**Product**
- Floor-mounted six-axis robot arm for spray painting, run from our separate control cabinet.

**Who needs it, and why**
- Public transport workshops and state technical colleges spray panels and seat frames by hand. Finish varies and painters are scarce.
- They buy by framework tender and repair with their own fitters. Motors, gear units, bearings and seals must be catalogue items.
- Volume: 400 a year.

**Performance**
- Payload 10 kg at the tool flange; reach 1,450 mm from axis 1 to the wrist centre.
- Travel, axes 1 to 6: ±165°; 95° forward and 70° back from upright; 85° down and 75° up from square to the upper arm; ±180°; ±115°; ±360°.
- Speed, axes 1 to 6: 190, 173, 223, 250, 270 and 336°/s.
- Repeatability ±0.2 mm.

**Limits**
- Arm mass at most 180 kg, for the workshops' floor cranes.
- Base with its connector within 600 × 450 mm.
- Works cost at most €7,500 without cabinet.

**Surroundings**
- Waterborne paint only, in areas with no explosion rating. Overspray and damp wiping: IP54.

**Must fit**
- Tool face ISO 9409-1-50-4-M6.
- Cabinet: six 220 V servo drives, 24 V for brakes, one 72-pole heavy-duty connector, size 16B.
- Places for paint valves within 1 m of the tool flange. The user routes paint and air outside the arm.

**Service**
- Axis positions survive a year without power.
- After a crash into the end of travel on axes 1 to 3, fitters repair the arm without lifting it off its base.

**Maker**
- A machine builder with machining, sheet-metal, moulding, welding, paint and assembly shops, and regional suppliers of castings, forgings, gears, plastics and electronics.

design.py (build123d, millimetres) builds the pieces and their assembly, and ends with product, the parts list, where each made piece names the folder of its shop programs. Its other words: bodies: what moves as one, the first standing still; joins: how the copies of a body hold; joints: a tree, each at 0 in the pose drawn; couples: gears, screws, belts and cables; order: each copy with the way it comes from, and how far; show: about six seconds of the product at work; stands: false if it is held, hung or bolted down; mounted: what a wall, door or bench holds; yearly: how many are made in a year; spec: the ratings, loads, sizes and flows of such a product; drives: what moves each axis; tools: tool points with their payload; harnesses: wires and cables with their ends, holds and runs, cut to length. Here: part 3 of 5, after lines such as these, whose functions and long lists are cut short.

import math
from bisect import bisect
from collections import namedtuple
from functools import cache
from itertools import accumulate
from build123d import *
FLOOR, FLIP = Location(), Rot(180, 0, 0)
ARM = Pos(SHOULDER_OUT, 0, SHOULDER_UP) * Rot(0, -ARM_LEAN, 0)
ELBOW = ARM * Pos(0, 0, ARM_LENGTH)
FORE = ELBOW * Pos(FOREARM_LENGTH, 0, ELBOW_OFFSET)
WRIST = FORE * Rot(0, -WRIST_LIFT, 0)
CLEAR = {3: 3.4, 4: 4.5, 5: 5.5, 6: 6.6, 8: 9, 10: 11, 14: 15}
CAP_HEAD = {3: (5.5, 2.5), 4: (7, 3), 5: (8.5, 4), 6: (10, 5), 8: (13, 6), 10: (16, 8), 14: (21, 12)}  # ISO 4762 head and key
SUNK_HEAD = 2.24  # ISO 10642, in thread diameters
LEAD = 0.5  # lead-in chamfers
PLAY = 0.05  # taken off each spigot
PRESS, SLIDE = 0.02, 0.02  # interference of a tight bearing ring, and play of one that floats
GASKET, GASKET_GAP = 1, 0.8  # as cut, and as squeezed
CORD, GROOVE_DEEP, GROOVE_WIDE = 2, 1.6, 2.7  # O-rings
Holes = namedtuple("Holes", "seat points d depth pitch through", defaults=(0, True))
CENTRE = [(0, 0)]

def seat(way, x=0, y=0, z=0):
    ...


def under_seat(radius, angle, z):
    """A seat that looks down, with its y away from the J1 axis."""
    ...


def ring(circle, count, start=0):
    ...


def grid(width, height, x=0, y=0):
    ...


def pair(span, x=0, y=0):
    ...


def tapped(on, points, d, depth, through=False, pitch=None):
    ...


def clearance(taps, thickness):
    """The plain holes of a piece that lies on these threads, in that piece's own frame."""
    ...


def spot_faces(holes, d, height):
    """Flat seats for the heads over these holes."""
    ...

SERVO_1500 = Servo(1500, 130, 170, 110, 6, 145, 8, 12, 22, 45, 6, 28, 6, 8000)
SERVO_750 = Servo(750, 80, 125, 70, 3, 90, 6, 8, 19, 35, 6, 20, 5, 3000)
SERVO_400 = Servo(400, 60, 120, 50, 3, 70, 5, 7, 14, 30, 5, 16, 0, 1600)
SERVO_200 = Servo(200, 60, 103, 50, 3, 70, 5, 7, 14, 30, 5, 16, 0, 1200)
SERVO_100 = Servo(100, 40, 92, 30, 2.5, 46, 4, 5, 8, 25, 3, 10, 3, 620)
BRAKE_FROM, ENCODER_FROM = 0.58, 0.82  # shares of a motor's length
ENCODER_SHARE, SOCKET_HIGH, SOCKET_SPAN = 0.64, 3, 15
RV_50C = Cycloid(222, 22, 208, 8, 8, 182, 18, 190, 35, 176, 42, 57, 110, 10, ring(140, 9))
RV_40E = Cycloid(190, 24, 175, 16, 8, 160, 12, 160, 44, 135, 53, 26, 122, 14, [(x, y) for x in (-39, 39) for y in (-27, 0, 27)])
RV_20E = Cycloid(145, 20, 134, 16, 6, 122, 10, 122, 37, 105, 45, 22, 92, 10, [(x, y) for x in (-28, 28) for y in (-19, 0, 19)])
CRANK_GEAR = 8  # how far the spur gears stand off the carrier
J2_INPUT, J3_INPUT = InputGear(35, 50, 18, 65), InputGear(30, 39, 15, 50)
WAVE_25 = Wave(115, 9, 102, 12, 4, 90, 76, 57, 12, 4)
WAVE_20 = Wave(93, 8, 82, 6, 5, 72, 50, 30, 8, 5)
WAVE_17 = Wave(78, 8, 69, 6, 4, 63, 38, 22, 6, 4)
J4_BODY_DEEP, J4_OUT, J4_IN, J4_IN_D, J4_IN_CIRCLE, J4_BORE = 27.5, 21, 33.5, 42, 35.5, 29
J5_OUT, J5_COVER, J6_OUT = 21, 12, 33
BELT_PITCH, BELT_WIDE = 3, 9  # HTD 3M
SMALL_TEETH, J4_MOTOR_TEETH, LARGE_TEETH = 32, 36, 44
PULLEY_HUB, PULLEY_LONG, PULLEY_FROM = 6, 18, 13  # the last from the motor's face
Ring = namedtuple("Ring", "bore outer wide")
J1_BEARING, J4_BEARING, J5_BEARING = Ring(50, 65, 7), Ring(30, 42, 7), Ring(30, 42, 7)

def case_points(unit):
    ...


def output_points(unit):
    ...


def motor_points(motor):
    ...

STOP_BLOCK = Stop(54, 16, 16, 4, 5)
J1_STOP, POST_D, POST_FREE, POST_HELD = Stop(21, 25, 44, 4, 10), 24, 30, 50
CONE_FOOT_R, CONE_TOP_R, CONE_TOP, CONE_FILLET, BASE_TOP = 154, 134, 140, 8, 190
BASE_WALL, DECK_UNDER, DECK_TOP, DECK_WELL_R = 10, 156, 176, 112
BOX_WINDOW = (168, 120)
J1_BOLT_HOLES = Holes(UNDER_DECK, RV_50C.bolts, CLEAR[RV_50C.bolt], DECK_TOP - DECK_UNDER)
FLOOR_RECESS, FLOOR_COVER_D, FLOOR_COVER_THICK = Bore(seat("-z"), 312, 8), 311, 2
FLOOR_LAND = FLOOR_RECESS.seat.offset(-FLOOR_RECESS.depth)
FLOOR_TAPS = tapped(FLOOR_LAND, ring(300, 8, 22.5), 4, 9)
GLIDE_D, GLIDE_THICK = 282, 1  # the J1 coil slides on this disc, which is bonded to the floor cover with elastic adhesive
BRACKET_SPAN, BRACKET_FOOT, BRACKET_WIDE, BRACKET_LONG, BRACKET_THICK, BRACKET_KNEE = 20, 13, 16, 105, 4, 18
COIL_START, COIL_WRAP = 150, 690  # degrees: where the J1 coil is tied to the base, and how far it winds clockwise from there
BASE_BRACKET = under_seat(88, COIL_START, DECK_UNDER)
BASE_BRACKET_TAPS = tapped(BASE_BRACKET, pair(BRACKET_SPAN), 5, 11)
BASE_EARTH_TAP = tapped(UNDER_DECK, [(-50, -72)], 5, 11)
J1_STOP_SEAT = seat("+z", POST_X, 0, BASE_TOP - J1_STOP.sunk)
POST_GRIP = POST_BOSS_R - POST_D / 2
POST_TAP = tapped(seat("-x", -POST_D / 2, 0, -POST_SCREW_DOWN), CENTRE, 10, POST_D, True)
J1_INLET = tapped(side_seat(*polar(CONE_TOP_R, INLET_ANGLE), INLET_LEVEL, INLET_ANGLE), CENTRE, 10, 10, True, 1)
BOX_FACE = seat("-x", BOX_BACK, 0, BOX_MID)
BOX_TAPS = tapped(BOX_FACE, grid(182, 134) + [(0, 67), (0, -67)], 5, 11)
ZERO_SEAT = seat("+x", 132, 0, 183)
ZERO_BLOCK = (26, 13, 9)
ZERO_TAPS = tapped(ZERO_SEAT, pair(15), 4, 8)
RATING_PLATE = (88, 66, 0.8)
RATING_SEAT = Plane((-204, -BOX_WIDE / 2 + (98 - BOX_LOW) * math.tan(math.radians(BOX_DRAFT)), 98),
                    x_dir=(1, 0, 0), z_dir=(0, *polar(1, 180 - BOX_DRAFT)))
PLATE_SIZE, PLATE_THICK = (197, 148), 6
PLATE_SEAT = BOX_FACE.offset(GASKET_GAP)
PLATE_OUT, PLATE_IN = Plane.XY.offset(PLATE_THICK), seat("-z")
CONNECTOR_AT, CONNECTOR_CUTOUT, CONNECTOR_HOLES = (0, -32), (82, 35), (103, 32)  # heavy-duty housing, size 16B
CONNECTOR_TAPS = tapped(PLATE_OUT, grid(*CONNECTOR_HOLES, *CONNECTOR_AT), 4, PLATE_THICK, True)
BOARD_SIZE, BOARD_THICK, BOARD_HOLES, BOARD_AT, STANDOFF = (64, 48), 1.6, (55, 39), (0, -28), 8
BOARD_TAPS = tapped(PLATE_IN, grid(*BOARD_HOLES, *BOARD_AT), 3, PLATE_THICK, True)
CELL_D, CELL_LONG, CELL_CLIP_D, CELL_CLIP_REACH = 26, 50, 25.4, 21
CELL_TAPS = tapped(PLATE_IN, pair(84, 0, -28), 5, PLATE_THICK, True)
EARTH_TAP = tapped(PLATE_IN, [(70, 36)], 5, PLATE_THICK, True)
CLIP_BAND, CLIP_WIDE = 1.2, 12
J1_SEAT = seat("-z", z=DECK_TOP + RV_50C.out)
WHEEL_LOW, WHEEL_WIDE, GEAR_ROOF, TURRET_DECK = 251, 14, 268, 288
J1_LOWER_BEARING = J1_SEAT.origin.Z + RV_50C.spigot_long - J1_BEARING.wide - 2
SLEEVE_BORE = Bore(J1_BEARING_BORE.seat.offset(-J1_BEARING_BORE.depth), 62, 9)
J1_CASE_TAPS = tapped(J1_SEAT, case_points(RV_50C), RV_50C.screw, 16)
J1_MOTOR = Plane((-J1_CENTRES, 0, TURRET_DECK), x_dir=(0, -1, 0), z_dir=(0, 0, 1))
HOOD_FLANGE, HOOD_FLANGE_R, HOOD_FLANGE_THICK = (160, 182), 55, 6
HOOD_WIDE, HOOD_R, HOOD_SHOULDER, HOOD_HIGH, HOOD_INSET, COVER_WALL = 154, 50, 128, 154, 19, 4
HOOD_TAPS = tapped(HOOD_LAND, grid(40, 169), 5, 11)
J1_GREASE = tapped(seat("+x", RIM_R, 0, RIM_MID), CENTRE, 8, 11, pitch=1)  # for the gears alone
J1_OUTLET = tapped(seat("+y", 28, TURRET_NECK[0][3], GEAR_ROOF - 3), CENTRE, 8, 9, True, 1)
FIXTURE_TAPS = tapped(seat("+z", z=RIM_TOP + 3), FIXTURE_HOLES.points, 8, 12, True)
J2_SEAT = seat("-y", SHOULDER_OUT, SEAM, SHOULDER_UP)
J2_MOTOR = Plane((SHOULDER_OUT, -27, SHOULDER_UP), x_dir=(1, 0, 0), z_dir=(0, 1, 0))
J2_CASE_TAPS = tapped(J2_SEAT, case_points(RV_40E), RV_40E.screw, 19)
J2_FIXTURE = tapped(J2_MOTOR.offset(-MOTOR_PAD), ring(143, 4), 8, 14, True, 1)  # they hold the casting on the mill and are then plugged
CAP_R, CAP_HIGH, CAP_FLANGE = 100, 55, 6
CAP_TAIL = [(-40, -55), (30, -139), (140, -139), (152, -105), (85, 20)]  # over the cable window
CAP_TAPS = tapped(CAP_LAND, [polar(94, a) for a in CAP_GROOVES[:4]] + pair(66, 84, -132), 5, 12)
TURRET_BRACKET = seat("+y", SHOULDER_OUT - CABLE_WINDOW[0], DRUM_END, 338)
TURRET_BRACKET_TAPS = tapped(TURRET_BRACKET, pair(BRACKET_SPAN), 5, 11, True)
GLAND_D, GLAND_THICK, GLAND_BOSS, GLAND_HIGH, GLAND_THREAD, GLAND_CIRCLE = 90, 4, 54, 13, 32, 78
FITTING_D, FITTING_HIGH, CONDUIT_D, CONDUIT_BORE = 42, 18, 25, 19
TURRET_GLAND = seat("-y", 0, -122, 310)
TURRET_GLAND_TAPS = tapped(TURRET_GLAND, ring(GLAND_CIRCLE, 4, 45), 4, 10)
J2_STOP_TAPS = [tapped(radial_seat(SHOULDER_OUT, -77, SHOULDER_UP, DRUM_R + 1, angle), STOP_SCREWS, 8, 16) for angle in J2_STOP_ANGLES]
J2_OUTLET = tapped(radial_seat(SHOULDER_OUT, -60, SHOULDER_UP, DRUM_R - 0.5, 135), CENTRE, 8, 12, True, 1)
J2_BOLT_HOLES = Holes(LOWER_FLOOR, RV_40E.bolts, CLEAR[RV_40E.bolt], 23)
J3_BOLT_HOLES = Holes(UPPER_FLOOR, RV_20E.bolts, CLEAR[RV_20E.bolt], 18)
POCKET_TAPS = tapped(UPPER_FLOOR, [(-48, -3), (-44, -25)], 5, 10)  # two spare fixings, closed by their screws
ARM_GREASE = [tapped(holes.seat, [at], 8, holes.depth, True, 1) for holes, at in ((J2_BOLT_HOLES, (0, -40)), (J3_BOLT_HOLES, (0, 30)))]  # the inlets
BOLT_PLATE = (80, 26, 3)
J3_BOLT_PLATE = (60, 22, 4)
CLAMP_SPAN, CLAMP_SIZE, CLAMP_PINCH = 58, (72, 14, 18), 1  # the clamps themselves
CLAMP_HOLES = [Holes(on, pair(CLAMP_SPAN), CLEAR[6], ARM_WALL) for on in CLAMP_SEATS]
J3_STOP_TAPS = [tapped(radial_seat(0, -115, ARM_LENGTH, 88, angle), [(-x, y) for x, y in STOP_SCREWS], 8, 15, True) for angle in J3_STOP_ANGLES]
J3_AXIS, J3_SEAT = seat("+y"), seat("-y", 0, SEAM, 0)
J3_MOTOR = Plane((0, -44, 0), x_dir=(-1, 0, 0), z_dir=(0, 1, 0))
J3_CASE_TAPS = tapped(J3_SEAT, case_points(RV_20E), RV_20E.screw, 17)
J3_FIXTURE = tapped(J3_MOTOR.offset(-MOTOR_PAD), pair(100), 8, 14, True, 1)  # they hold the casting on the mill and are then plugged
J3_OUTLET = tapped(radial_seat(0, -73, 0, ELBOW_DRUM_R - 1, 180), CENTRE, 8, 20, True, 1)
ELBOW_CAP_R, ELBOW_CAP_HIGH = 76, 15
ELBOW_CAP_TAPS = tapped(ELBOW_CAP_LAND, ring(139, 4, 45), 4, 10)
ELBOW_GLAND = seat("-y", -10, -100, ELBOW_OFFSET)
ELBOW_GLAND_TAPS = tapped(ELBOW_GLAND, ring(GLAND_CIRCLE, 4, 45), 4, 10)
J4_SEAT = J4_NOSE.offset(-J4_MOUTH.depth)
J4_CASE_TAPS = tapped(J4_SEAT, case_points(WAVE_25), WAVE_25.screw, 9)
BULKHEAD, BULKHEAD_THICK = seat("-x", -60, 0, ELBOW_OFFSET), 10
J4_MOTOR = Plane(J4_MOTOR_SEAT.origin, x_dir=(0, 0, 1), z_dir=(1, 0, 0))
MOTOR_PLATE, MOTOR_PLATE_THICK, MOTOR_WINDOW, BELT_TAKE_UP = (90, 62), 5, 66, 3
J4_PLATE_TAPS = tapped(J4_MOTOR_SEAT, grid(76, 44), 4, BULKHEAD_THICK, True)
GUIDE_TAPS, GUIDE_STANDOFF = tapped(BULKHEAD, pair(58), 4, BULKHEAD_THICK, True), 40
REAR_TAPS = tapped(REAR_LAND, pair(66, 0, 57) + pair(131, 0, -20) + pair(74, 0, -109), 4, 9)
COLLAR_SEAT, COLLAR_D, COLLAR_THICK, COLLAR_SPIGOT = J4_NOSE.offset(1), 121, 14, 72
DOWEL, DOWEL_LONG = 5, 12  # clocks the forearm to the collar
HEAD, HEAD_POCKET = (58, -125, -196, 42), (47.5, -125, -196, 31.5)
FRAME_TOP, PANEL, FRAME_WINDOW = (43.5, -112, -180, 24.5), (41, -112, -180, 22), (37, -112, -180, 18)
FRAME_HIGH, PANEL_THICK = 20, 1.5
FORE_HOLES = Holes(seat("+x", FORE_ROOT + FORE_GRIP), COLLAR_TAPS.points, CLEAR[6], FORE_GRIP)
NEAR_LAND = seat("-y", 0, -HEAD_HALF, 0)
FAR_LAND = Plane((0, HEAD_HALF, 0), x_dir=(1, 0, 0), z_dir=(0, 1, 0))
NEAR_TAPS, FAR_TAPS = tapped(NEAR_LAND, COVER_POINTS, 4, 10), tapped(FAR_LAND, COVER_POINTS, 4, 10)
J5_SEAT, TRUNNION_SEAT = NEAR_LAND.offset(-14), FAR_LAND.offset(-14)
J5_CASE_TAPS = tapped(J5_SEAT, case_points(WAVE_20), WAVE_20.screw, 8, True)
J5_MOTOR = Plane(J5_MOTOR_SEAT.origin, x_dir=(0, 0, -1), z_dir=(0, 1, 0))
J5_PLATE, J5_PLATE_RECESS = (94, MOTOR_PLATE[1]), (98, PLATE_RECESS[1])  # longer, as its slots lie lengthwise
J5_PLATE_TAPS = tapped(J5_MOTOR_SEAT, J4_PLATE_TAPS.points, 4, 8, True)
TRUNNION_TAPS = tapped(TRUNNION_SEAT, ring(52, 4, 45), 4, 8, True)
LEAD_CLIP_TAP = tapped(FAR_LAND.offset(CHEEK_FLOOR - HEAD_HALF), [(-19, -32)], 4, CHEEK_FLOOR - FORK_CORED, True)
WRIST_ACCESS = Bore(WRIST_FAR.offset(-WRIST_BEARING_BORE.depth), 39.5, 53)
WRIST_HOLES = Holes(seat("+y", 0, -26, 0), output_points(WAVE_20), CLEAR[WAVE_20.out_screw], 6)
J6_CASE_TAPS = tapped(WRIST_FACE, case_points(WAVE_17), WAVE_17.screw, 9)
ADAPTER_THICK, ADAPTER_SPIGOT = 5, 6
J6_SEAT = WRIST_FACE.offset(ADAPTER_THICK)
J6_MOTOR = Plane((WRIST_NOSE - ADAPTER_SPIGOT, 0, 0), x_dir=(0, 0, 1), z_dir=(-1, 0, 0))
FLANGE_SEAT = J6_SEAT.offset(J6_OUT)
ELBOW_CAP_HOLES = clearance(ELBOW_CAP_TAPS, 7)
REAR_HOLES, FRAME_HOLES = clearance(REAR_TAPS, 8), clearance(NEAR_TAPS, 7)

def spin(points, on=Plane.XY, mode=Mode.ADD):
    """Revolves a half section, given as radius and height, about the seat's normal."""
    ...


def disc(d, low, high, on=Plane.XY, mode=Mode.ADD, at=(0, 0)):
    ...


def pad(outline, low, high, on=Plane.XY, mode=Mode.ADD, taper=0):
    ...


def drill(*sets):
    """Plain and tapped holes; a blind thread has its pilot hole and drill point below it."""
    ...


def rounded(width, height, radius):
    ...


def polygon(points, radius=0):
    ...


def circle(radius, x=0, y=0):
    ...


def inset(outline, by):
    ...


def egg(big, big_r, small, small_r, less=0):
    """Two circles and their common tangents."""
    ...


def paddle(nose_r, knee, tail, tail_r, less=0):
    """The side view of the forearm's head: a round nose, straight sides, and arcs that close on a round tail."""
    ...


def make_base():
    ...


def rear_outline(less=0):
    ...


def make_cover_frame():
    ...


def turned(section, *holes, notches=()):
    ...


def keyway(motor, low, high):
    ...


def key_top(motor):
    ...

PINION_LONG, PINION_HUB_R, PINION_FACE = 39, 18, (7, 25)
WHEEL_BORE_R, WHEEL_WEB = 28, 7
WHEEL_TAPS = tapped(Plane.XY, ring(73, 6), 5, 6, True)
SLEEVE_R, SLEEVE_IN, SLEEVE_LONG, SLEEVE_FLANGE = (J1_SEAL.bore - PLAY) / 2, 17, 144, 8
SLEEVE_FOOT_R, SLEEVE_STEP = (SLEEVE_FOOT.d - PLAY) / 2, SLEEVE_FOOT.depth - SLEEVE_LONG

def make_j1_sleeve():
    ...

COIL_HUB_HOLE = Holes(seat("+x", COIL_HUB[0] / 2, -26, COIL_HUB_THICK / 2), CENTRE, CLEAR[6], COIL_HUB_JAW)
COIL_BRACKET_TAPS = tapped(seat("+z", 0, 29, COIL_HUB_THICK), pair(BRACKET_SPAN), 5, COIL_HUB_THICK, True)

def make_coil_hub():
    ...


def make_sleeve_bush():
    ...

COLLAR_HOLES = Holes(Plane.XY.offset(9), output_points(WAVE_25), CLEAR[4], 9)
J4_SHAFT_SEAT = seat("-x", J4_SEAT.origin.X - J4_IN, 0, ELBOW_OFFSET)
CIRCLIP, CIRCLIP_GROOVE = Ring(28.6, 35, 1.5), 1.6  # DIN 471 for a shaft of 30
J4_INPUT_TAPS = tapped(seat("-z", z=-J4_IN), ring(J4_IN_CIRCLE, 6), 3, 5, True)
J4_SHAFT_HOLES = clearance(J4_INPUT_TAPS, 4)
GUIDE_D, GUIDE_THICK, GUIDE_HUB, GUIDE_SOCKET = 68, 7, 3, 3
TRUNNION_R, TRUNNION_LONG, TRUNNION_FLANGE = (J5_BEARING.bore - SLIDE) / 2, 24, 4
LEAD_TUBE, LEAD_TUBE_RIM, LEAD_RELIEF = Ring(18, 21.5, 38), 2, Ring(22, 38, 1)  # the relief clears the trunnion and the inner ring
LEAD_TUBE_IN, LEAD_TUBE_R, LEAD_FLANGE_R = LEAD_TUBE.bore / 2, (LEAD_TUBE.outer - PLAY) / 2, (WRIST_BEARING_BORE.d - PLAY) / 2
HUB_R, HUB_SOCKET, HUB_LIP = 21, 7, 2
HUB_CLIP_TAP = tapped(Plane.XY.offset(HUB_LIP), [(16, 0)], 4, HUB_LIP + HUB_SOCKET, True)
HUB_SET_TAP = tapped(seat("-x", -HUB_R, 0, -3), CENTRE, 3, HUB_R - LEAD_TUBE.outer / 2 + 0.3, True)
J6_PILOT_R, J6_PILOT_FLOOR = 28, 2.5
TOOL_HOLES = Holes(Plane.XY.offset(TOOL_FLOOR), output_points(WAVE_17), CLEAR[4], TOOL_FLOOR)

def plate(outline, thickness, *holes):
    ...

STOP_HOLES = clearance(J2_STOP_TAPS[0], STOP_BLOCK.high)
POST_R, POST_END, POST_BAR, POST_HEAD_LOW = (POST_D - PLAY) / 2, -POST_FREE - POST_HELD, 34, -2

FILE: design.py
POST_SECTION = [(0, POST_END), (POST_R - 1, POST_END), (POST_R, POST_END + 1), (POST_R, -1), (POST_BAR / 2, J1_STOP.sunk), (POST_BAR / 2, J1_STOP.high),
                (0, J1_STOP.high)]
ZERO_HOLES = clearance(ZERO_TAPS, 4)
ZERO_SPOTS = spot_faces(ZERO_HOLES, 8, ZERO_BLOCK[2] - 4)
ZERO_NOTCH = (3, 2)
SADDLE_HOLES = Holes(Plane.XY.offset(CLAMP_SIZE[2]), pair(CLAMP_SPAN), CLEAR[6], CLAMP_SIZE[2])
CLAMP_TAPS = tapped(SADDLE_HOLES.seat, pair(CLAMP_SPAN), 6, CLAMP_SIZE[2], True)


def stop_outline(stop):
    return polygon(grid(stop.long, stop.wide - PLAY))


def make_stop_block():
    return plate(stop_outline(STOP_BLOCK), STOP_BLOCK.high, STOP_HOLES)


def make_j1_stop_block():
    with BuildPart() as post:
        spin(POST_SECTION)
        pad((circle(POST_BAR) - stop_outline(J1_STOP)).face(), POST_HEAD_LOW, J1_STOP.high, mode=Mode.SUBTRACT)
        drill(POST_TAP)
    return post.part


def make_zero_block():
    with BuildPart() as block:
        pad(polygon(grid(*ZERO_BLOCK[:2])), 0, ZERO_BLOCK[2])
        pad(polygon(grid(ZERO_NOTCH[0], 20)), ZERO_BLOCK[2] - ZERO_NOTCH[1], ZERO_BLOCK[2], mode=Mode.SUBTRACT)
        drill(ZERO_HOLES, ZERO_SPOTS)
    return block.part


def clamp_outline():
    long, _, high = CLAMP_SIZE
    return (polygon(grid(long, high, 0, high / 2)) - circle((CONDUIT_D - CLAMP_PINCH) / 2, 0, high)).face()


def clamp_half(holes):
    with BuildPart() as half:
        pad(clamp_outline(), -CLAMP_SIZE[1] / 2, CLAMP_SIZE[1] / 2, seat("-y"))
        drill(holes)
    return half.part


def make_clamp_saddle():
    return clamp_half(SADDLE_HOLES)


def make_clamp_cap():
    return clamp_half(CLAMP_TAPS)


# ================================================================ pieces cut from sheet
MOTOR_PLATE_TAPS = tapped(Plane.XY.offset(MOTOR_PLATE_THICK), motor_points(SERVO_400), SERVO_400.screw, MOTOR_PLATE_THICK, True)
PLATE_THREADS = [CONNECTOR_TAPS, BOARD_TAPS, CELL_TAPS, EARTH_TAP]
END_WASHER = (30, 4)


def motor_plate(size, slot_angle):
    with BuildPart() as piece:
        with BuildSketch():
            RectangleRounded(*size, 9)
            Circle(SERVO_400.pilot / 2 + 0.2, mode=Mode.SUBTRACT)
            with Locations(*J4_PLATE_TAPS.points):
                SlotCenterToCenter(BELT_TAKE_UP, CLEAR[4], slot_angle, mode=Mode.SUBTRACT)
        extrude(amount=MOTOR_PLATE_THICK)
        drill(MOTOR_PLATE_TAPS)
    return piece.part


def make_j4_motor_plate():
    return motor_plate(MOTOR_PLATE, 90)


def make_j5_motor_plate():
    return motor_plate(J5_PLATE, 0)


def bolt_plate(unit, long, wide, thick):
    along = [(y, 0) for x, y in unit.bolts if x > 0]
    return plate(rounded(long, wide, wide / 2 - 1), thick, Holes(Plane.XY.offset(thick), along, CLEAR[unit.bolt], thick))


def make_bolt_plate():
    return bolt_plate(RV_40E, *BOLT_PLATE)


def make_j3_bolt_plate():
    return bolt_plate(RV_20E, *J3_BOLT_PLATE)


def buffer_high(stop):
    return stop.high - stop.sunk - 0.5


def make_buffer(stop):
    return plate(rounded(stop.long, buffer_high(stop), 2), stop.buffer)


def make_end_washer():
    return plate(circle(END_WASHER[0] / 2) - circle(CLEAR[6] / 2), END_WASHER[1])


def make_connector_plate():
    outline = rounded(*PLATE_SIZE, 5) - Pos(*CONNECTOR_AT) * rounded(*CONNECTOR_CUTOUT, 2)
    return plate(outline, PLATE_THICK, clearance(BOX_TAPS, PLATE_THICK), *PLATE_THREADS)


def make_floor_cover():
    return plate(circle(FLOOR_COVER_D / 2), FLOOR_COVER_THICK, clearance(FLOOR_TAPS, FLOOR_COVER_THICK))


def make_glide_disc():
    return plate(circle(GLIDE_D / 2), GLIDE_THICK)


def make_rating_plate():
    return plate(rounded(*RATING_PLATE[:2], 2), RATING_PLATE[2])


def make_cover_panel():
    return plate(paddle(*PANEL, 0.2), PANEL_THICK)


def bracket_blank(end):
    """The tie bracket laid flat, its leg ending at y = end."""
    with BuildSketch(mode=Mode.PRIVATE) as blank:
        SlotCenterToCenter(BRACKET_SPAN, BRACKET_FOOT)
        Rectangle(BRACKET_WIDE, end, align=(Align.CENTER, Align.MIN))
    return blank.face()


def make_tie_bracket():
    t = BRACKET_THICK
    with BuildPart() as bracket:
        pad(bracket_blank(BRACKET_KNEE), 0, t)
        pad(polygon(grid(BRACKET_WIDE, t, 0, BRACKET_KNEE - t / 2)), 0, BRACKET_LONG)
        fillet(bracket.edges().filter_by(Axis.X).sort_by_distance((0, BRACKET_KNEE - t, t))[0], t)
        fillet(bracket.edges().filter_by(Axis.X).sort_by_distance((0, BRACKET_KNEE, 0))[0], 2 * t)
        drill(clearance(BASE_BRACKET_TAPS, t), TIE_HOLES)
    return bracket.part


TIE_FROM_END = 20
TIE_HOLES = Holes(seat("+y", 0, BRACKET_KNEE, BRACKET_LONG - TIE_FROM_END), [(0, -8), (0, 8)], 7, BRACKET_THICK)


def gasket(outer, inner, taps):
    return plate(outer - inner, GASKET, clearance(taps, GASKET))


def make_connector_gasket():
    return gasket(rounded(*PLATE_SIZE, 5), rounded(*BOX_WINDOW, 10), BOX_TAPS)


def socket_flange():
    return rounded(CONNECTOR_HOLES[0] + 10, 43, 4)


def make_socket_gasket():
    return gasket(socket_flange(), rounded(*CONNECTOR_CUTOUT, 2), CONNECTOR_TAPS._replace(points=grid(*CONNECTOR_HOLES)))


def make_floor_gasket():
    return gasket(circle(FLOOR_COVER_D / 2), circle(CONE_FOOT_R - BASE_WALL), FLOOR_TAPS)


def make_hood_gasket():
    return gasket(rounded(*HOOD_FLANGE, HOOD_FLANGE_R), rounded(HOOD_WIDE - 8, HOOD_WIDE - 8, HOOD_R - 4), HOOD_TAPS)


def make_shoulder_gasket():
    tail = polygon(CAP_TAIL, 14)
    return gasket(circle(CAP_R) + tail, circle(CAP_R - 12) + inset(tail, 13), CAP_TAPS)


# This gasket is bonded to the box's roof and grips the stop post: it keeps water and paint out of the post's slot
POST_GASKET, POST_GASKET_THICK, POST_GASKET_GRIP = (36, 60, 17), 2, 0.4


def make_post_gasket():
    return plate(rounded(*POST_GASKET) - circle((POST_D - POST_GASKET_GRIP) / 2), POST_GASKET_THICK)


def make_gland_gasket():
    return gasket(circle(GLAND_D / 2), circle(GLAND_BOSS / 2 + 2), TURRET_GLAND_TAPS)


def make_elbow_gasket():
    return gasket(circle(ELBOW_CAP_R), circle(ELBOW_CAP_R - 13), ELBOW_CAP_TAPS)


def make_rear_gasket():
    return gasket(rear_outline(), rear_outline(12), REAR_TAPS)


def make_cover_gasket():
    return gasket(paddle(*HEAD), paddle(*HEAD_POCKET, 0.5), NEAR_TAPS)


def make_backup_board():
    return plate(polygon(grid(*BOARD_SIZE)), BOARD_THICK, Holes(Plane.XY.offset(BOARD_THICK), grid(*BOARD_HOLES), 3.2, BOARD_THICK))


# ================================================================ bought units
# Servo motors: the flange face on z = 0, the shaft down.
def motor_body(motor, low, high):
    pad(rounded(motor.frame, motor.frame, 0.2 * motor.frame), low, high)
    for k in range(4):  # corner grooves over the flange screws
        groove = Rot(0, 0, 45 + 90 * k) * Pos(motor.circle / 2 + motor.screw, 0) * rounded(4 * motor.screw, 2.4 * motor.screw, motor.screw)
        pad(groove, low, high, mode=Mode.SUBTRACT)


def make_stator(motor):
    top, r = BRAKE_FROM * motor.length, (motor.pilot - PLAY) / 2
    with BuildPart() as stator:
        motor_body(motor, motor.flange, top)
        pad(rounded(motor.frame, motor.frame, 0.1 * motor.frame), 0, motor.flange)
        disc(motor.circle + 2.2 * motor.screw, 0, top, mode=Mode.INTERSECT)
        spin([(0, -motor.pilot_high), (r - LEAD, -motor.pilot_high), (r, LEAD - motor.pilot_high), (r, 0), (0, 0)])
        disc(motor.shaft + 4.2, -motor.pilot_high, top, mode=Mode.SUBTRACT)
        disc(0.5 * motor.frame + 1, motor.flange + 2, top - 4, mode=Mode.SUBTRACT)
        drill(Holes(Plane.XY.offset(motor.flange), motor_points(motor), CLEAR[motor.screw], motor.flange))
    return stator.part


def make_brake(motor):
    low, top = BRAKE_FROM * motor.length, ENCODER_FROM * motor.length
    with BuildPart() as brake:
        motor_body(motor, low, top)
        disc(motor.shaft + 4.2, low, top, mode=Mode.SUBTRACT)
        disc(0.7 * motor.frame + 1, low + 3.7, low + 8.3, mode=Mode.SUBTRACT)
    return brake.part


def socket_mouth(motor, side):
    return Vector(side * SOCKET_SPAN / 2, ENCODER_SHARE * motor.frame / 2 + SOCKET_HIGH, (1 + ENCODER_FROM) * motor.length / 2)


def make_encoder(motor, sockets=True):
    low, wide = ENCODER_FROM * motor.length, ENCODER_SHARE * motor.frame
    with BuildPart() as encoder:
        pad(rounded(wide, wide, 0.08 * wide), low, motor.length)
        disc(motor.shaft + 5, low, low + 4, mode=Mode.SUBTRACT)
        for side in (-1, 1) if sockets else ():  # keyed sockets: power and brake, encoder
            mouth = seat("+y", *socket_mouth(motor, side))
            pad(polygon(grid(12.4, 16.4)), -SOCKET_HIGH - 1, 0, mouth)
            pad(polygon(grid(10, 14.2)), -9.2, 0, mouth, Mode.SUBTRACT)
    return encoder.part


def key_seat(motor):
    return Plane((key_top(motor) - motor.key, 0, 2 + motor.key_long / 2 - motor.shaft_long), x_dir=(0, 0, 1), z_dir=(1, 0, 0))


def make_key(motor):
    with BuildPart() as key:
        with BuildSketch():
            SlotOverall(motor.key_long, motor.key)
        extrude(amount=motor.key)
    return key.part


def shaft_end_tap(motor):
    return tapped(seat("-z", z=-motor.shaft_long), CENTRE, motor.end_screw, 2.6 * motor.end_screw, True)


def make_rotor(motor):
    r, brake, end = motor.shaft / 2, BRAKE_FROM * motor.length, ENCODER_FROM * motor.length + 3
    magnet, lining, collar = 0.25 * motor.frame, 0.35 * motor.frame, -motor.pilot_high - 1
    with BuildPart() as rotor:
        spin([(0, -motor.shaft_long), (r - LEAD, -motor.shaft_long), (r, LEAD - motor.shaft_long), (r, collar), (r + 2, collar),
              (r + 2, motor.flange + 2.3), (magnet, motor.flange + 2.3), (magnet, brake - 4.3), (r + 2, brake - 4.3), (r + 2, brake + 4),
              (lining, brake + 4), (lining, brake + 8), (r + 2, brake + 8), (r + 2, end), (0, end)])
        add(key_seat(motor).location * make_key(motor), mode=Mode.SUBTRACT)
        if motor.end_screw:
            drill(shaft_end_tap(motor))
    return rotor.part


# Reducers: the case's flange seats on z = 0. Rolling tracks are drawn as one ridge, and teeth as smooth rims.
def track(r, z, size):
    return [(r, z - size), (r + size, z), (r, z + size)]


def make_cycloid_case(unit):
    r, s, low = unit.carrier / 2 + 0.08, (unit.spigot - PLAY) / 2, -unit.spigot_long
    groove = [(s, low / 2 - GROOVE_WIDE / 2), (s - GROOVE_DEEP, low / 2 - GROOVE_WIDE / 2), (s - GROOVE_DEEP, low / 2 + GROOVE_WIDE / 2),
              (s, low / 2 + GROOVE_WIDE / 2)]
    section = [(r - 6, low), (s - 1, low), (s, low + 1), *groove, (s, 0), (unit.flange / 2, 0), (unit.flange / 2, unit.thick),
               (unit.nose / 2, unit.thick), (unit.nose / 2, unit.nose_top), (r, unit.nose_top), *track(r, unit.nose_top - 9, 4)[::-1], (r, 3), (r - 6, 3)]
    return turned(section, Holes(Plane.XY.offset(unit.thick), case_points(unit), CLEAR[unit.screw], unit.thick))


def carrier_taps(unit):
    return tapped(Plane.XY.offset(unit.out), unit.bolts, unit.bolt, 2 * unit.bolt, True)

def make_cycloid_carrier(unit, pinion):
    r, low, g = (unit.carrier - PLAY) / 2, -unit.spigot_long, (unit.face_ring + CORD) / 2
    groove = [(g + GROOVE_WIDE / 2, unit.out), (g + GROOVE_WIDE / 2, unit.out - GROOVE_DEEP), (g - GROOVE_WIDE / 2, unit.out - GROOVE_DEEP),
              (g - GROOVE_WIDE / 2, unit.out)]
    gear = r - 8 - pinion / 2
    with BuildPart() as carrier:
        spin([(unit.bore / 2, low), (r - 6.3, low), (r - 6.3, 3.3), (r, 3.3), *track(r, unit.nose_top - 9, 4), (r, unit.out - 1), (r - 1, unit.out),
              *groove, (unit.bore / 2, unit.out)])
        for at in ring(pinion + gear + 0.6, 2, 90):  # crankshafts and their spur gears
            disc(gear, low - CRANK_GEAR, low - 1, at=at)
            disc(0.35 * gear, low - CRANK_GEAR, low + 1, at=at)
            if unit != RV_50C:  # mouth of the crank's bearing, which the arm's grease port meets
                disc(0.5 * gear, unit.out - 5, unit.out, mode=Mode.SUBTRACT, at=at)
        if unit == RV_50C:  # seat of the centre pinion's bearing
            disc(J1_BEARING.outer + SLIDE, low, J1_SEAT.origin.Z - J1_LOWER_BEARING, mode=Mode.SUBTRACT)
        drill(carrier_taps(unit))
    return carrier.part


CENTRE_PINION_D = 66


def make_centre_pinion():
    """The hollow input of the J1 reducer; the wheel seats on z = 0."""
    foot, roof, journal = J1_LOWER_BEARING - WHEEL_LOW, GEAR_ROOF - WHEEL_LOW, (J1_BEARING.bore + PRESS) / 2
    return turned([(22, foot), (journal - LEAD, foot), (journal, foot + LEAD), (journal, foot + J1_BEARING.wide), (WHEEL_BORE_R - 1, foot + J1_BEARING.wide),
                   (WHEEL_BORE_R - 1, -14), (CENTRE_PINION_D / 2, -14), (CENTRE_PINION_D / 2, -6), (42, -6),
                   (42, 0), (WHEEL_BORE_R, 0), (WHEEL_BORE_R, roof - 1), (WHEEL_BORE_R - 1, roof), (journal, roof), (journal, roof + 6.5),
                   (journal - LEAD, roof + 7), (22, roof + 7)], WHEEL_TAPS)


def make_input_gear(gear, motor):
    top, floor = -motor.pilot_high - 1, -motor.shaft_long - 1
    with BuildPart() as pinion:
        spin([(CLEAR[motor.end_screw] / 2, -gear.end), (gear.pinion / 2, -gear.end), (gear.pinion / 2, -gear.hub_end), (gear.hub / 2 - 1, -gear.hub_end),
              (gear.hub / 2, 3 - gear.hub_end), (gear.hub / 2, top), (motor.shaft / 2, top), (motor.shaft / 2, floor), (CLEAR[motor.end_screw] / 2, floor)])
        keyway(motor, floor, top)
    return pinion.part


def wave_holes(unit):
    return Holes(Plane.XY.offset(unit.thick), case_points(unit), CLEAR[unit.screw], unit.thick)


J4_OUT_TAPS = tapped(Plane.XY.offset(J4_OUT), output_points(WAVE_25), WAVE_25.out_screw, 8, True)
J5_OUT_TAPS = tapped(seat("-z", z=-J5_OUT), output_points(WAVE_20), WAVE_20.out_screw, 8, True)
J6_OUT_TAPS = tapped(Plane.XY.offset(J6_OUT), output_points(WAVE_17), WAVE_17.out_screw, 8, True)


def make_j4_reducer_housing():
    u, low, top = WAVE_25, -J4_BODY_DEEP, J4_OUT - 3
    r, s = u.output / 2 + 0.08, (u.body - PLAY) / 2
    return turned([(17.6, low), (s - 1, low), (s, low + 1), (s, 0), (u.flange / 2, 0), (u.flange / 2, u.thick), (u.body / 2, u.thick),
                   (u.body / 2, top), (r, top), *track(r, 10, 3)[::-1], (r, 2), (32.2, 2), (32.2, low + 6), (17.6, low + 6)], wave_holes(u))


def make_j4_reducer_output():
    r = (WAVE_25.output - PLAY) / 2
    return turned([(18, 2.4), (31, 2.4), (31, -20), (31.8, -20), (31.8, 2.4), (r, 2.4), *track(r, 10, 3), (r, J4_OUT - LEAD), (r - LEAD, J4_OUT),
                   (18, J4_OUT)], J4_OUT_TAPS)


def make_j4_wave_generator():
    collar = -J4_BODY_DEEP - 0.3
    return turned([(J4_BORE / 2, -J4_IN), (J4_IN_D / 2 - LEAD, -J4_IN), (J4_IN_D / 2, LEAD - J4_IN), (J4_IN_D / 2, collar), (17.5, collar), (17.5, -21.2),
                   (30.6, -21.2), (30.6, -12), (17.5, -12), (17.5, J4_OUT + 1), (J4_BORE / 2, J4_OUT + 1)], J4_INPUT_TAPS)


def make_j5_reducer_housing():
    u, low = WAVE_20, 3 - J5_OUT
    r, s = u.output / 2 + 0.08, (u.body - PLAY) / 2
    return turned([(r, low), (s - 1, low), (s, low + 1), (s, 0), (u.flange / 2, 0), (u.flange / 2, u.thick), (33, u.thick),
                   (33, J5_COVER), (9.1, J5_COVER), (9.1, 8), (r, 8), *track(r, -13, 3)[::-1]], wave_holes(u))


def make_j5_reducer_output():
    r = (WAVE_20.output - PLAY) / 2
    return turned([(0, -J5_OUT), (r - LEAD, -J5_OUT), (r, LEAD - J5_OUT), *track(r, -13, 3), (r - 0.3, -9), (r - 0.3, 7), (r - 1, 7), (r - 1, -10), (0, -10)], J5_OUT_TAPS)


def make_j5_wave_generator():
    r = SERVO_200.shaft / 2
    with BuildPart() as generator:
        spin([(0, -9.7), (5, -9.7), (5, 0), (23.6, 0), (23.6, 7.7), (9, 7.7), (9, PULLEY_FROM), (r, PULLEY_FROM), (r, SERVO_200.shaft_long - LEAD),
              (r - LEAD, SERVO_200.shaft_long), (0, SERVO_200.shaft_long)])
        add(FLIP * key_seat(SERVO_200).location * make_key(SERVO_200), mode=Mode.SUBTRACT)
    return generator.part


def make_j6_reducer_housing():
    u, top = WAVE_17, J6_OUT - 3
    r, s = u.output / 2 + 0.08, J6_PILOT_R - PLAY / 2
    return turned([(22, -2), (s - LEAD, -2), (s, -1.5), (s, 0), (u.flange / 2, 0), (u.flange / 2, u.thick), (u.body / 2, u.thick),
                   (u.body / 2, top - 1), (u.body / 2 - 1, top), (r, top), *track(r, 25, 3)[::-1], (r, 21.3), (22, 21.3)],
                  wave_holes(u), spot_faces(wave_holes(u), 10, top - u.thick))


def make_j6_reducer_output():
    r = (WAVE_17.output - PLAY) / 2
    return turned([(0, 20), (21, 20), (21, 1), (21.6, 1), (21.6, 21), (r, 21), *track(r, 25, 3), (r, J6_OUT - LEAD), (r - LEAD, J6_OUT), (0, J6_OUT)], J6_OUT_TAPS)


J6_PLUG_END = 28


def make_j6_wave_generator():
    """Drawn in its motor's frame."""
    r, top, floor = SERVO_100.shaft / 2, -SERVO_100.pilot_high - 1, -SERVO_100.shaft_long - 0.5
    with BuildPart() as generator:
        spin([(CLEAR[3] / 2, -J6_PLUG_END), (9, -J6_PLUG_END), (9, -19), (20.6, -19), (20.6, -12.5), (9, -12.5), (9, top), (r, top), (r, floor), (CLEAR[3] / 2, floor)])
        keyway(SERVO_100, floor, top)
    return generator.part


# Belt drives, HTD 3M
BELT_BACK, BELT_LAND, TOOTH_DEEP = 0.8, 0.38, 1.15


def pitch_radius(teeth):
    return teeth * BELT_PITCH / (2 * math.pi)


SMALL_HUB, LARGE_HUB = 27, 38
PULLEY_TAP = tapped(seat("+x", SMALL_HUB / 2, 0, PULLEY_HUB / 2), CENTRE, 4, (SMALL_HUB - SERVO_200.shaft) / 2 + 0.3, True)


def make_pulley(teeth, hub, shaft, *taps):
    r = pitch_radius(teeth) - BELT_LAND
    with BuildPart() as pulley:
        with BuildSketch(Plane.XY.offset(PULLEY_HUB + 1)):
            Circle(r)
            with PolarLocations(r - 0.3, teeth):
                Circle(1, mode=Mode.SUBTRACT)
        extrude(amount=BELT_WIDE + 1)
        for low in (PULLEY_HUB, PULLEY_LONG - 1):
            disc(2 * r + 4, low, low + 1)
        disc(hub, 0, PULLEY_HUB)
        disc(shaft.shaft, 0, PULLEY_LONG, mode=Mode.SUBTRACT)
        keyway(shaft, 0, PULLEY_LONG)
        drill(*taps)
    return pulley.part


def make_belt(teeth, driven_teeth, motor_teeth, centres):
    """Round the driven pulley at the origin and the motor's pulley on -x."""
    loop = ((0, 0), pitch_radius(driven_teeth), (-centres, 0), pitch_radius(motor_teeth))
    land = egg(*loop, BELT_LAND + TOOTH_DEEP - 0.85).outer_wire()
    with BuildPart() as belt:
        with BuildSketch():
            add(egg(*loop, -BELT_BACK) - egg(*loop, BELT_LAND))
            with Locations(*(land @ (k / teeth) for k in range(teeth))):
                Circle(0.85)
        extrude(amount=BELT_WIDE / 2, both=True)
    return belt.part


# Bearings and seals stand on z = 0
def make_inner_ring(size):
    r, seam = size.bore / 2, size.bore / 2 + 0.16 * (size.outer - size.bore)
    return turned([(r + 0.3, 0), (seam, 0), *track(seam, size.wide / 2, 1), (seam, size.wide), (r + 0.3, size.wide), (r, size.wide - 0.3), (r, 0.3)])


def make_outer_ring(size):
    r, seam = size.outer / 2, size.bore / 2 + 0.16 * (size.outer - size.bore) + 0.05
    return turned([(seam + 1, 0), (r - 0.3, 0), (r, 0.3), (r, size.wide - 0.3), (r - 0.3, size.wide), (seam + 1, size.wide), (seam, size.wide - 1),
                   *track(seam, size.wide / 2, 1)[::-1], (seam, 1)])


def make_circlip():
    with BuildPart() as clip:
        with BuildSketch():
            Circle(CIRCLIP.outer / 2)
            with Locations(*pair(6, 0, CIRCLIP.outer / 2 - 0.5)):
                Circle(2.5)
                Circle(1, mode=Mode.SUBTRACT)
            Circle(CIRCLIP.bore / 2, mode=Mode.SUBTRACT)
            Rectangle(2, CIRCLIP.outer, align=(Align.CENTER, Align.MIN), mode=Mode.SUBTRACT)
        extrude(amount=CIRCLIP.wide)
    return clip.part


def make_lip_seal(size):
    r, out, w = size.bore / 2, size.outer / 2 + 0.1, size.wide
    return turned([(r + 1.5, 0), (out - LEAD, 0), (out, LEAD), (out, w - LEAD), (out - LEAD, w), (out - 1.8, w), (out - 1.8, 2), (r + 2.4, 2),
                   (r + 2.4, w - LEAD), (r + 1.5, w - LEAD), (r, 0.72 * w), (r + 1.4, 2)])


def make_o_ring(bore_d):
    with BuildPart() as o_ring:
        Torus((bore_d + CORD) / 2, CORD / 2)
    return o_ring.part


def spigot_ring_bore(unit):
    return unit.spigot - 2 * GROOVE_DEEP


# Fasteners: the face that bears lies on z = 0, the shank points down
def hex_socket(across, top, deep):
    pad(polygon(ring(across / math.cos(math.pi / 6), 6)), top - deep, top, mode=Mode.SUBTRACT)


@cache
def make_screw(standard, d, length):
    (head, key), tip = CAP_HEAD[d], min(0.12 * d, 0.6)
    shank = [(0, -length), (d / 2 - tip, -length), (d / 2, tip - length), (d / 2, 0)]
    with BuildPart() as screw:
        if standard == "ISO4762":
            spin([*shank, (head / 2, 0), (head / 2, 0.9 * d), (head / 2 - 0.09 * d, d), (0, d)])
            hex_socket(key, d, 0.55 * d)
        elif standard == "ISO7380":
            spin([*shank, (0.9 * d, 0), (0.9 * d, 0.08 * d), (0.82 * d, 0.24 * d), (0.44 * d, 0.55 * d), (0, 0.55 * d)])
            hex_socket(0.64 * d, 0.55 * d, 0.35 * d)
        elif standard == "ISO10642":
            spin([*shank[:-1], (d / 2, (1 - SUNK_HEAD) * d / 2), (d, (2 - SUNK_HEAD) * d / 2), (d, 0), (0, 0)])
            hex_socket(0.6 * d, 0, 0.4 * d)
        elif standard == "DIN908":
            spin([*shank, (0.75 * d, 0), (0.75 * d, 2.5), (0.75 * d - LEAD, 3), (0, 3)])
            hex_socket(d / 2, 3, d / 2)
        else:
            spin([*shank, (0, 0)])
            hex_socket(d / 2, 0, d / 2)
    return screw.part


EARTH_WASHER, LOCK_WASHER = Ring(5.3, 10, 1), Ring(5.1, 10, 1)  # ISO 7089, and NF E 25-511 as pressed flat


RING_LUG, LUG_WIDE, LUG_BARREL = 0.8, 9.5, (5, 10)  # crimp ring terminal for M5
LUG_MOUTH = seat("+x", 17, 0, 2.6)


def make_earth_lug():
    d, long = LUG_BARREL
    with BuildPart() as lug:
        pad(egg((0, 0), LUG_WIDE / 2, (LUG_MOUTH.origin.X - long, 0), 2), 0, RING_LUG)
        disc(EARTH_WASHER.bore, 0, RING_LUG, mode=Mode.SUBTRACT)
        disc(d, -long, 0, LUG_MOUTH)
    return lug.part


def make_washer(size):
    return plate(circle(size.outer / 2) - circle(size.bore / 2), size.wide)


def make_dowel():
    r = DOWEL / 2
    return turned([(0, 0), (r - 0.2, 0), (r, 0.8), (r, DOWEL_LONG - 0.8), (r - 0.2, DOWEL_LONG), (0, DOWEL_LONG)])


STANDOFF_STUD, STANDOFF_TAP = tapped(Plane.XY, CENTRE, 3, PLATE_THICK, True), tapped(Plane.XY.offset(STANDOFF), CENTRE, 3, 6, True)
GUIDE_STUD, GUIDE_STANDOFF_TAP = tapped(Plane.XY, CENTRE, 4, 8, True), tapped(Plane.XY.offset(GUIDE_STANDOFF), CENTRE, 4, 10, True)


def make_standoff(stud, tap):
    with BuildPart() as standoff:
        pad(polygon(ring(CAP_HEAD[tap.d][0] / math.cos(math.pi / 6), 6)), 0, tap.seat.origin.Z)
        disc(stud.d, -stud.depth, 0)
        drill(tap)
    return standoff.part


# Electrical hardware
FITTING_STUD = tapped(Plane.XY, CENTRE, GLAND_THREAD, 11, True, 1.5)
INSERT_DEEP = 8
FITTING_SEAL, FITTING_SEAL_AT, FITTING_SEAL_SEAT = Ring(14, 28, 11), -9.5, 26  # slit, it closes round the wires


def make_conduit_fitting():
    r = FITTING_D / 2
    with BuildPart() as fitting:
        pad(polygon(ring(FITTING_D + 3, 6)), 0, 6)
        spin([(0, -FITTING_STUD.depth), (GLAND_THREAD / 2, -FITTING_STUD.depth), (GLAND_THREAD / 2, 1), (r - 3, 1), (r - 3, 8), (r, 8), (r, FITTING_HIGH - 3),
              (r - 3, FITTING_HIGH), (0, FITTING_HIGH)])
        disc(CONDUIT_D - 3, -FITTING_STUD.depth, 0, mode=Mode.SUBTRACT)
        disc(CONDUIT_D, 0, FITTING_HIGH, mode=Mode.SUBTRACT)
        disc(FITTING_SEAL_SEAT, FITTING_SEAL_AT, FITTING_SEAL_AT + FITTING_SEAL.wide, mode=Mode.SUBTRACT)
    return fitting.part


def make_conduit_seal():
    return plate(circle(FITTING_SEAL.outer / 2) - circle(FITTING_SEAL.bore / 2), FITTING_SEAL.wide)


def make_main_connector():
    with BuildPart() as connector:
        pad(socket_flange(), 0, 5)
        pad(rounded(88, 41, 4), 5, 28)
        pad(rounded(80, 34, 2), 18, 28, mode=Mode.SUBTRACT)
        pad(rounded(77, 33, 2), -GASKET_GAP - PLATE_THICK - INSERT_DEEP, 0)  # back of the crimp insert
        drill(Holes(Plane.XY.offset(18), [(5.6 * (i - 5.5), 4.8 * (j - 2.5)) for i in range(12) for j in range(6)], 2, 6),
              Holes(Plane.XY.offset(5), grid(*CONNECTOR_HOLES), CLEAR[4], 5))
        for side in (1, -1):  # latch levers
            disc(6, -23.5, 23.5, seat("+y", side * 30, 0, 11))
            for y in (-24, 22):
                pad(egg((-side * 30, 11), 6, (-side * 41, 36), 4), y, y + 2, seat("+y"))
            disc(6, -23, 23, seat("+y", side * 41, 0, 36))
    return connector.part


def make_cell():
    with BuildPart() as cell:
        disc(CELL_D, -CELL_LONG / 2, CELL_LONG / 2, seat("+y", CELL_CLIP_REACH, 0, CELL_CLIP_D / 2 + CLIP_BAND))
        fillet(cell.edges().filter_by(GeomType.CIRCLE), 1)
    return cell.part


def make_clip(d, reach):
    """A P-clip with its screw at the origin; what it holds runs along y."""
    loop = seat("+y", reach, 0, d / 2 + CLIP_BAND)
    with BuildPart() as clip:
        pad(polygon([(-5, -CLIP_WIDE / 2), (reach, -CLIP_WIDE / 2), (reach, CLIP_WIDE / 2), (-5, CLIP_WIDE / 2)]), 0, 2 * CLIP_BAND)
        disc(d + 2 * CLIP_BAND, -CLIP_WIDE / 2, CLIP_WIDE / 2, loop)
        disc(d, -CLIP_WIDE, CLIP_WIDE, loop, Mode.SUBTRACT)
        disc(5.3 if d > 12 else 4.3, 0, 2 * CLIP_BAND, mode=Mode.SUBTRACT)
    return clip.part


# ================================================================ places
def on(link, plane, z=0, x=0, y=0):
    return link * plane.location * Pos(x, y, z)


def spots(link, holes, z=0):
    return [on(link, holes.seat, z, x, y) for x, y in holes.points]


def flanks(stop, place):
    """Where a stop block's two buffers are bonded."""
    return [on(place, seat(facing, 0, side * (stop.wide - PLAY) / 2, stop.high - buffer_high(stop) / 2)) for facing, side in (("+y", 1), ("-y", -1))]


MOTORS = {1: (SERVO_1500, on(FLOOR, J1_MOTOR)), 2: (SERVO_1500, on(FLOOR, J2_MOTOR)), 3: (SERVO_750, on(ELBOW, J3_MOTOR)),
          4: (SERVO_400, on(ELBOW, J4_MOTOR)), 5: (SERVO_200, on(FORE, J5_MOTOR)), 6: (SERVO_100, on(WRIST, J6_MOTOR))}
M1, M2, M3, M4, M5, M6 = (place for _, place in MOTORS.values())
R1, R2, R3 = on(FLOOR, J1_SEAT), on(FLOOR, J2_SEAT), on(ELBOW, J3_SEAT)
R4, R5, R6 = on(ELBOW, J4_SEAT), on(FORE, J5_SEAT), on(WRIST, J6_SEAT)
WHEEL = Pos(0, 0, WHEEL_LOW)
PINION = M1 * Pos(0, 0, -SERVO_1500.pilot_high - 1 - PINION_LONG) * Rot(0, 0, 90)
J4_SHAFT = on(ELBOW, J4_SHAFT_SEAT)
COLLAR, TOOL = on(ELBOW, COLLAR_SEAT), on(WRIST, FLANGE_SEAT)
SMALL_PULLEYS = [place * Pos(0, 0, PULLEY_FROM) for place in (M4 * FLIP, M5 * FLIP, R5)]
LARGE_PULLEY = on(ELBOW, BULKHEAD, PULLEY_FROM)
BELT_MIDDLE = PULLEY_FROM + (PULLEY_HUB + PULLEY_LONG) / 2
PLATE = on(FLOOR, PLATE_SEAT)
BOARD = on(PLATE, PLATE_IN, STANDOFF, *BOARD_AT)
CELLS = [place * Rot(0, 0, turn) for place, turn in zip(spots(PLATE, CELL_TAPS), (180, 0))]
LEAD_HUB = on(WRIST, WRIST_ACCESS.seat, LEAD_TUBE.wide) * Rot(0, 0, -120)
LEAD_CLIPS = [spots(FORE, LEAD_CLIP_TAP)[0] * Rot(0, 0, -100), spots(LEAD_HUB, HUB_CLIP_TAP)[0]]
SLEEVE = on(FLOOR, SLEEVE_BORE.seat, SLEEVE_FLANGE - SLEEVE_BORE.depth) * FLIP
SLEEVE_HUB = on(SLEEVE, under_seat(0, COIL_START - COIL_WRAP, SLEEVE_STEP))
BRACKETS = [on(FLOOR, BASE_BRACKET), on(FLOOR, TURRET_BRACKET, BRACKET_THICK) * Rot(0, 180, 0), on(SLEEVE_HUB, COIL_BRACKET_TAPS.seat)]
STOPS = [on(FLOOR, taps.seat) for taps in J2_STOP_TAPS] + [on(ARM, taps.seat) * Rot(0, 0, 180) for taps in J3_STOP_TAPS]
BUFFERS, J1_BUFFERS = [side for place in STOPS for side in flanks(STOP_BLOCK, place)], flanks(J1_STOP, on(FLOOR, J1_STOP_SEAT))
SLEEVE_BUSHES = [SLEEVE * Pos(0, 0, SLEEVE_FLANGE), SLEEVE * Pos(0, 0, -SLEEVE_LONG) * FLIP]
SIDES = [on(FORE, NEAR_LAND), on(FORE, FAR_LAND)]
SQUEEZED, COVERED = Pos(0, 0, (GASKET_GAP - GASKET) / 2), Pos(0, 0, GASKET_GAP)
GLAND_LANDS = [on(FLOOR, TURRET_GLAND), on(ELBOW, ELBOW_GLAND)]
GLANDS = [land * COVERED for land in GLAND_LANDS]
EARTH_SEATS = [spots(FLOOR, BASE_EARTH_TAP)[0] * Rot(0, 0, 180), spots(PLATE, EARTH_TAP)[0] * Rot(0, 0, -90)]
EARTH_GRIP = RING_LUG + EARTH_WASHER.wide + LOCK_WASHER.wide

Screws = namedtuple("Screws", "body d length places standard", defaults=("ISO4762",))


def motor_screws(axis, body, length):
    motor, place = MOTORS[axis]
    return Screws(body, motor.screw, length, [place * Pos(x, y, motor.flange) for x, y in motor_points(motor)])


def through(body, link, holes, grip, length, standard="ISO4762"):
    """Screws that pass through grip of metal into these threads."""
    return Screws(body, holes.d, length, spots(link, holes, grip), standard)


def set_screw(body, pulley, tip):
    return Screws(body, 4, 4, [on(pulley, seat("+x", tip + 4, 0, PULLEY_HUB / 2))], "ISO4026")


# Screws are class 12.9, and all but the earth screws are set in medium locking compound, which also seals the threads that go through a wall.
# Each earth screw carries a serrated conical lock washer and a plain washer, which keep its ring lug pressed on bare metal.
# Heads that bear on bare aluminium are tightened for its strength: M4 to 2 N m (3 kN), M5 to 4.5 N m (5 kN), M6 to 7.5 N m (7 kN).
# The heads of the output bolts and input screws, and the bare joints at the collar and the J6 adapter, take liquid gasket
SCREWS = {
    "J1 output bolt": Screws("base", 10, 35, spots(FLOOR, J1_BOLT_HOLES)),
    "Base bracket screw": through("base", FLOOR, BASE_BRACKET_TAPS, BRACKET_THICK, 12),
    "Base earth screw": through("base", FLOOR, BASE_EARTH_TAP, EARTH_GRIP, 12),
    "Floor cover screw": through("base", FLOOR, FLOOR_TAPS, GASKET_GAP + FLOOR_COVER_THICK, 10),
    "J1 stop screw": through("base", on(FLOOR, J1_STOP_SEAT), POST_TAP, POST_GRIP, 40, "ISO10642"),
    "J1 inlet plug": through("base", FLOOR, J1_INLET, 0, 8, "DIN906"),
    "Zero block screw": through("base", FLOOR, ZERO_TAPS, ZERO_HOLES.depth, 10),
    "Connector plate screw": through("base", FLOOR, BOX_TAPS, GASKET_GAP + PLATE_THICK, 16),
    "Connector screw": through("base", PLATE, CONNECTOR_TAPS, GASKET_GAP + 5, 10),
    "Board screw": through("base", PLATE, BOARD_TAPS, STANDOFF + BOARD_THICK, 6),
    "Cell clip screw": through("base", PLATE, CELL_TAPS, 2 * CLIP_BAND, 8),
    "Earth screw": through("base", PLATE, EARTH_TAP, EARTH_GRIP, 8),
    "J1 case screw": through("turret", FLOOR, J1_CASE_TAPS, RV_50C.thick, 35),
    "Coil hub screw": Screws("turret", 6, 40, spots(SLEEVE_HUB, COIL_HUB_HOLE)),
    "Coil bracket screw": through("turret", SLEEVE_HUB, COIL_BRACKET_TAPS, BRACKET_THICK, 16),
    "J1 motor screw": motor_screws(1, "turret", 20),
    "J1 grease plug": through("turret", FLOOR, J1_GREASE, 0, 8, "DIN908"),
    "J1 outlet plug": through("turret", FLOOR, J1_OUTLET, 0, 8, "DIN906"),
    "J2 outlet plug": through("turret", FLOOR, J2_OUTLET, 0, 8, "DIN906"),
    "Fixture plug": through("turret", FLOOR, FIXTURE_TAPS, -1, 8, "ISO4026"),
    "Hood screw": through("turret", FLOOR, HOOD_TAPS, GASKET_GAP + HOOD_FLANGE_THICK, 16),
    "J2 case screw": through("turret", FLOOR, J2_CASE_TAPS, RV_40E.thick, 40),
    "J2 motor screw": motor_screws(2, "turret", 20),
    "J2 grease plug": through("turret", FLOOR, J2_FIXTURE, 0, 8, "DIN908"),
    "Shoulder cap screw": through("turret", FLOOR, CAP_TAPS, GASKET_GAP + CAP_FLANGE, 16),
    "Turret bracket screw": through("turret", FLOOR, TURRET_BRACKET_TAPS, BRACKET_THICK, 12),
    "Turret gland screw": through("turret", FLOOR, TURRET_GLAND_TAPS, GASKET_GAP + GLAND_THICK, 12),
    "J2 stop screw": Screws("turret", 8, 30, [place for taps in J2_STOP_TAPS for place in spots(FLOOR, taps, STOP_BLOCK.high)]),
    "Wheel screw": through("J1 input", WHEEL, WHEEL_TAPS, WHEEL_WEB, 12),
    "Pinion screw": Screws("J1 rotor", 6, 16, [PINION * FLIP * Pos(0, 0, END_WASHER[1])]),
    "J2 input screw": Screws("J2 rotor", 6, 30, [M2 * FLIP * Pos(0, 0, J2_INPUT.end)]),
    "J2 output bolt": Screws("arm", 14, 45, spots(ARM, J2_BOLT_HOLES, BOLT_PLATE[2])),
    "J3 output bolt": Screws("arm", 10, 40, spots(ARM, J3_BOLT_HOLES, J3_BOLT_PLATE[2])),
    "Arm grease plug": Screws("arm", 8, 8, [spots(ARM, port)[0] for port in ARM_GREASE], "DIN908"),
    "Pocket screw": through("arm", ARM, POCKET_TAPS, 0, 8),
    "Clamp screw": Screws("arm", 6, 40, [place for holes in CLAMP_HOLES for place in spots(ARM, holes)]),
    "J3 stop screw": Screws("arm", 8, 30, [place for taps in J3_STOP_TAPS for place in spots(ARM, taps, STOP_BLOCK.high)]),
    "J3 case screw": through("elbow", ELBOW, J3_CASE_TAPS, RV_20E.thick, 35),
    "J3 motor screw": motor_screws(3, "elbow", 20),
    "J3 grease plug": through("elbow", ELBOW, J3_FIXTURE, 0, 8, "DIN908"),
    "J3 outlet plug": through("elbow", ELBOW, J3_OUTLET, 0, 8, "DIN906"),
    "Elbow cap screw": through("elbow", ELBOW, ELBOW_CAP_TAPS, GASKET_GAP + ELBOW_CAP_HOLES.depth, 16),
    "Elbow gland screw": through("elbow", ELBOW, ELBOW_GLAND_TAPS, GASKET_GAP + GLAND_THICK, 12),
    "J4 case screw": through("elbow", ELBOW, J4_CASE_TAPS, WAVE_25.thick, 16),
    "J4 motor screw": motor_screws(4, "elbow", 12),

    "J4 plate screw": through("elbow", ELBOW, J4_PLATE_TAPS, MOTOR_PLATE_THICK, 12),
    "Tube guide screw": through("elbow", ELBOW, GUIDE_TAPS, GUIDE_STANDOFF + GUIDE_THICK, 16),
    "Rear cover screw": through("elbow", ELBOW, REAR_TAPS, GASKET_GAP + REAR_HOLES.depth, 16),
    "J3 input screw": Screws("J3 rotor", 5, 25, [M3 * FLIP * Pos(0, 0, J3_INPUT.end)]),
    "J4 shaft screw": Screws("J4 input", 3, 8, spots(J4_SHAFT, J4_SHAFT_HOLES)),
    "J4 motor set screw": set_screw("J4 rotor", SMALL_PULLEYS[0], key_top(SERVO_400)),
    "Collar screw": Screws("forearm", 4, 12, spots(COLLAR, COLLAR_HOLES)),
    "Forearm screw": Screws("forearm", 6, 25, spots(FORE, FORE_HOLES)),
    "J5 case screw": through("forearm", FORE, J5_CASE_TAPS, WAVE_20.thick, 16),
    "J5 motor screw": motor_screws(5, "forearm", 12),
    "J5 plate screw": through("forearm", FORE, J5_PLATE_TAPS, MOTOR_PLATE_THICK, 12),
    "Trunnion screw": through("forearm", FORE, TRUNNION_TAPS, TRUNNION_FLANGE, 12),
    "Lead clip screw": through("forearm", FORE, LEAD_CLIP_TAP, 2 * CLIP_BAND, 10),
    "Near cover screw": through("forearm", FORE, NEAR_TAPS, GASKET_GAP + FRAME_HOLES.depth, 16),
    "Far cover screw": through("forearm", FORE, FAR_TAPS, GASKET_GAP + FRAME_HOLES.depth, 16),
    "J5 motor set screw": set_screw("J5 rotor", SMALL_PULLEYS[1], key_top(SERVO_200)),
    "J5 input set screw": set_screw("J5 input", SMALL_PULLEYS[2], key_top(SERVO_200)),
    "J5 output screw": Screws("wrist", 5, 12, spots(WRIST, WRIST_HOLES)),
    "Hub set screw": through("wrist", LEAD_HUB, HUB_SET_TAP, LEAD_TUBE_R + 10 - HUB_R, 10, "ISO4026"),
    "Hub clip screw": through("wrist", LEAD_HUB, HUB_CLIP_TAP, 2 * CLIP_BAND, 10),
    "J6 motor screw": motor_screws(6, "wrist", 12),
    "J6 case screw": through("wrist", WRIST, J6_CASE_TAPS, ADAPTER_THICK + WAVE_17.thick, 20),
    "J6 input screw": Screws("J6 rotor", 3, 8, [M6 * FLIP * Pos(0, 0, J6_PLUG_END)], "ISO7380"),  # its low head runs clear of the reducer's output
    "Tool flange screw": Screws("flange", 4, 12, spots(TOOL, TOOL_HOLES)),
}


def screws(name):
    row = SCREWS[name]
    return [place * make_screw(row.standard, row.d, row.length) for place in row.places]


if __name__ == "__main__":
    key_5, key_6 = make_key(SERVO_200), make_key(SERVO_1500)
    small_pulley = make_pulley(SMALL_TEETH, SMALL_HUB, SERVO_200, PULLEY_TAP)
    cover_frame = make_cover_frame()
    assembly = Compound(children=[
        FLOOR * make_base(),  # Base-1
        on(FLOOR, RATING_SEAT) * make_rating_plate(),  # Rating plate-1
        on(FLOOR, ZERO_SEAT) * make_zero_block(),  # Zero block-1
        SLEEVE * make_j1_sleeve(),  # J1 sleeve-1
        *[place * make_sleeve_bush() for place in SLEEVE_BUSHES],  # Sleeve bush
        SLEEVE_HUB * make_coil_hub(),  # Coil hub-1
        *[place * make_tie_bracket() for place in BRACKETS],  # Tie bracket
        on(FLOOR, FLOOR_LAND) * SQUEEZED * make_floor_gasket(),  # Floor gasket-1
        on(FLOOR, FLOOR_LAND) * COVERED * make_floor_cover(),  # Floor cover-1
        on(FLOOR, FLOOR_LAND) * COVERED * FLIP * make_glide_disc(),  # Glide disc-1
        on(FLOOR, BOX_FACE) * SQUEEZED * make_connector_gasket(),  # Connector gasket-1
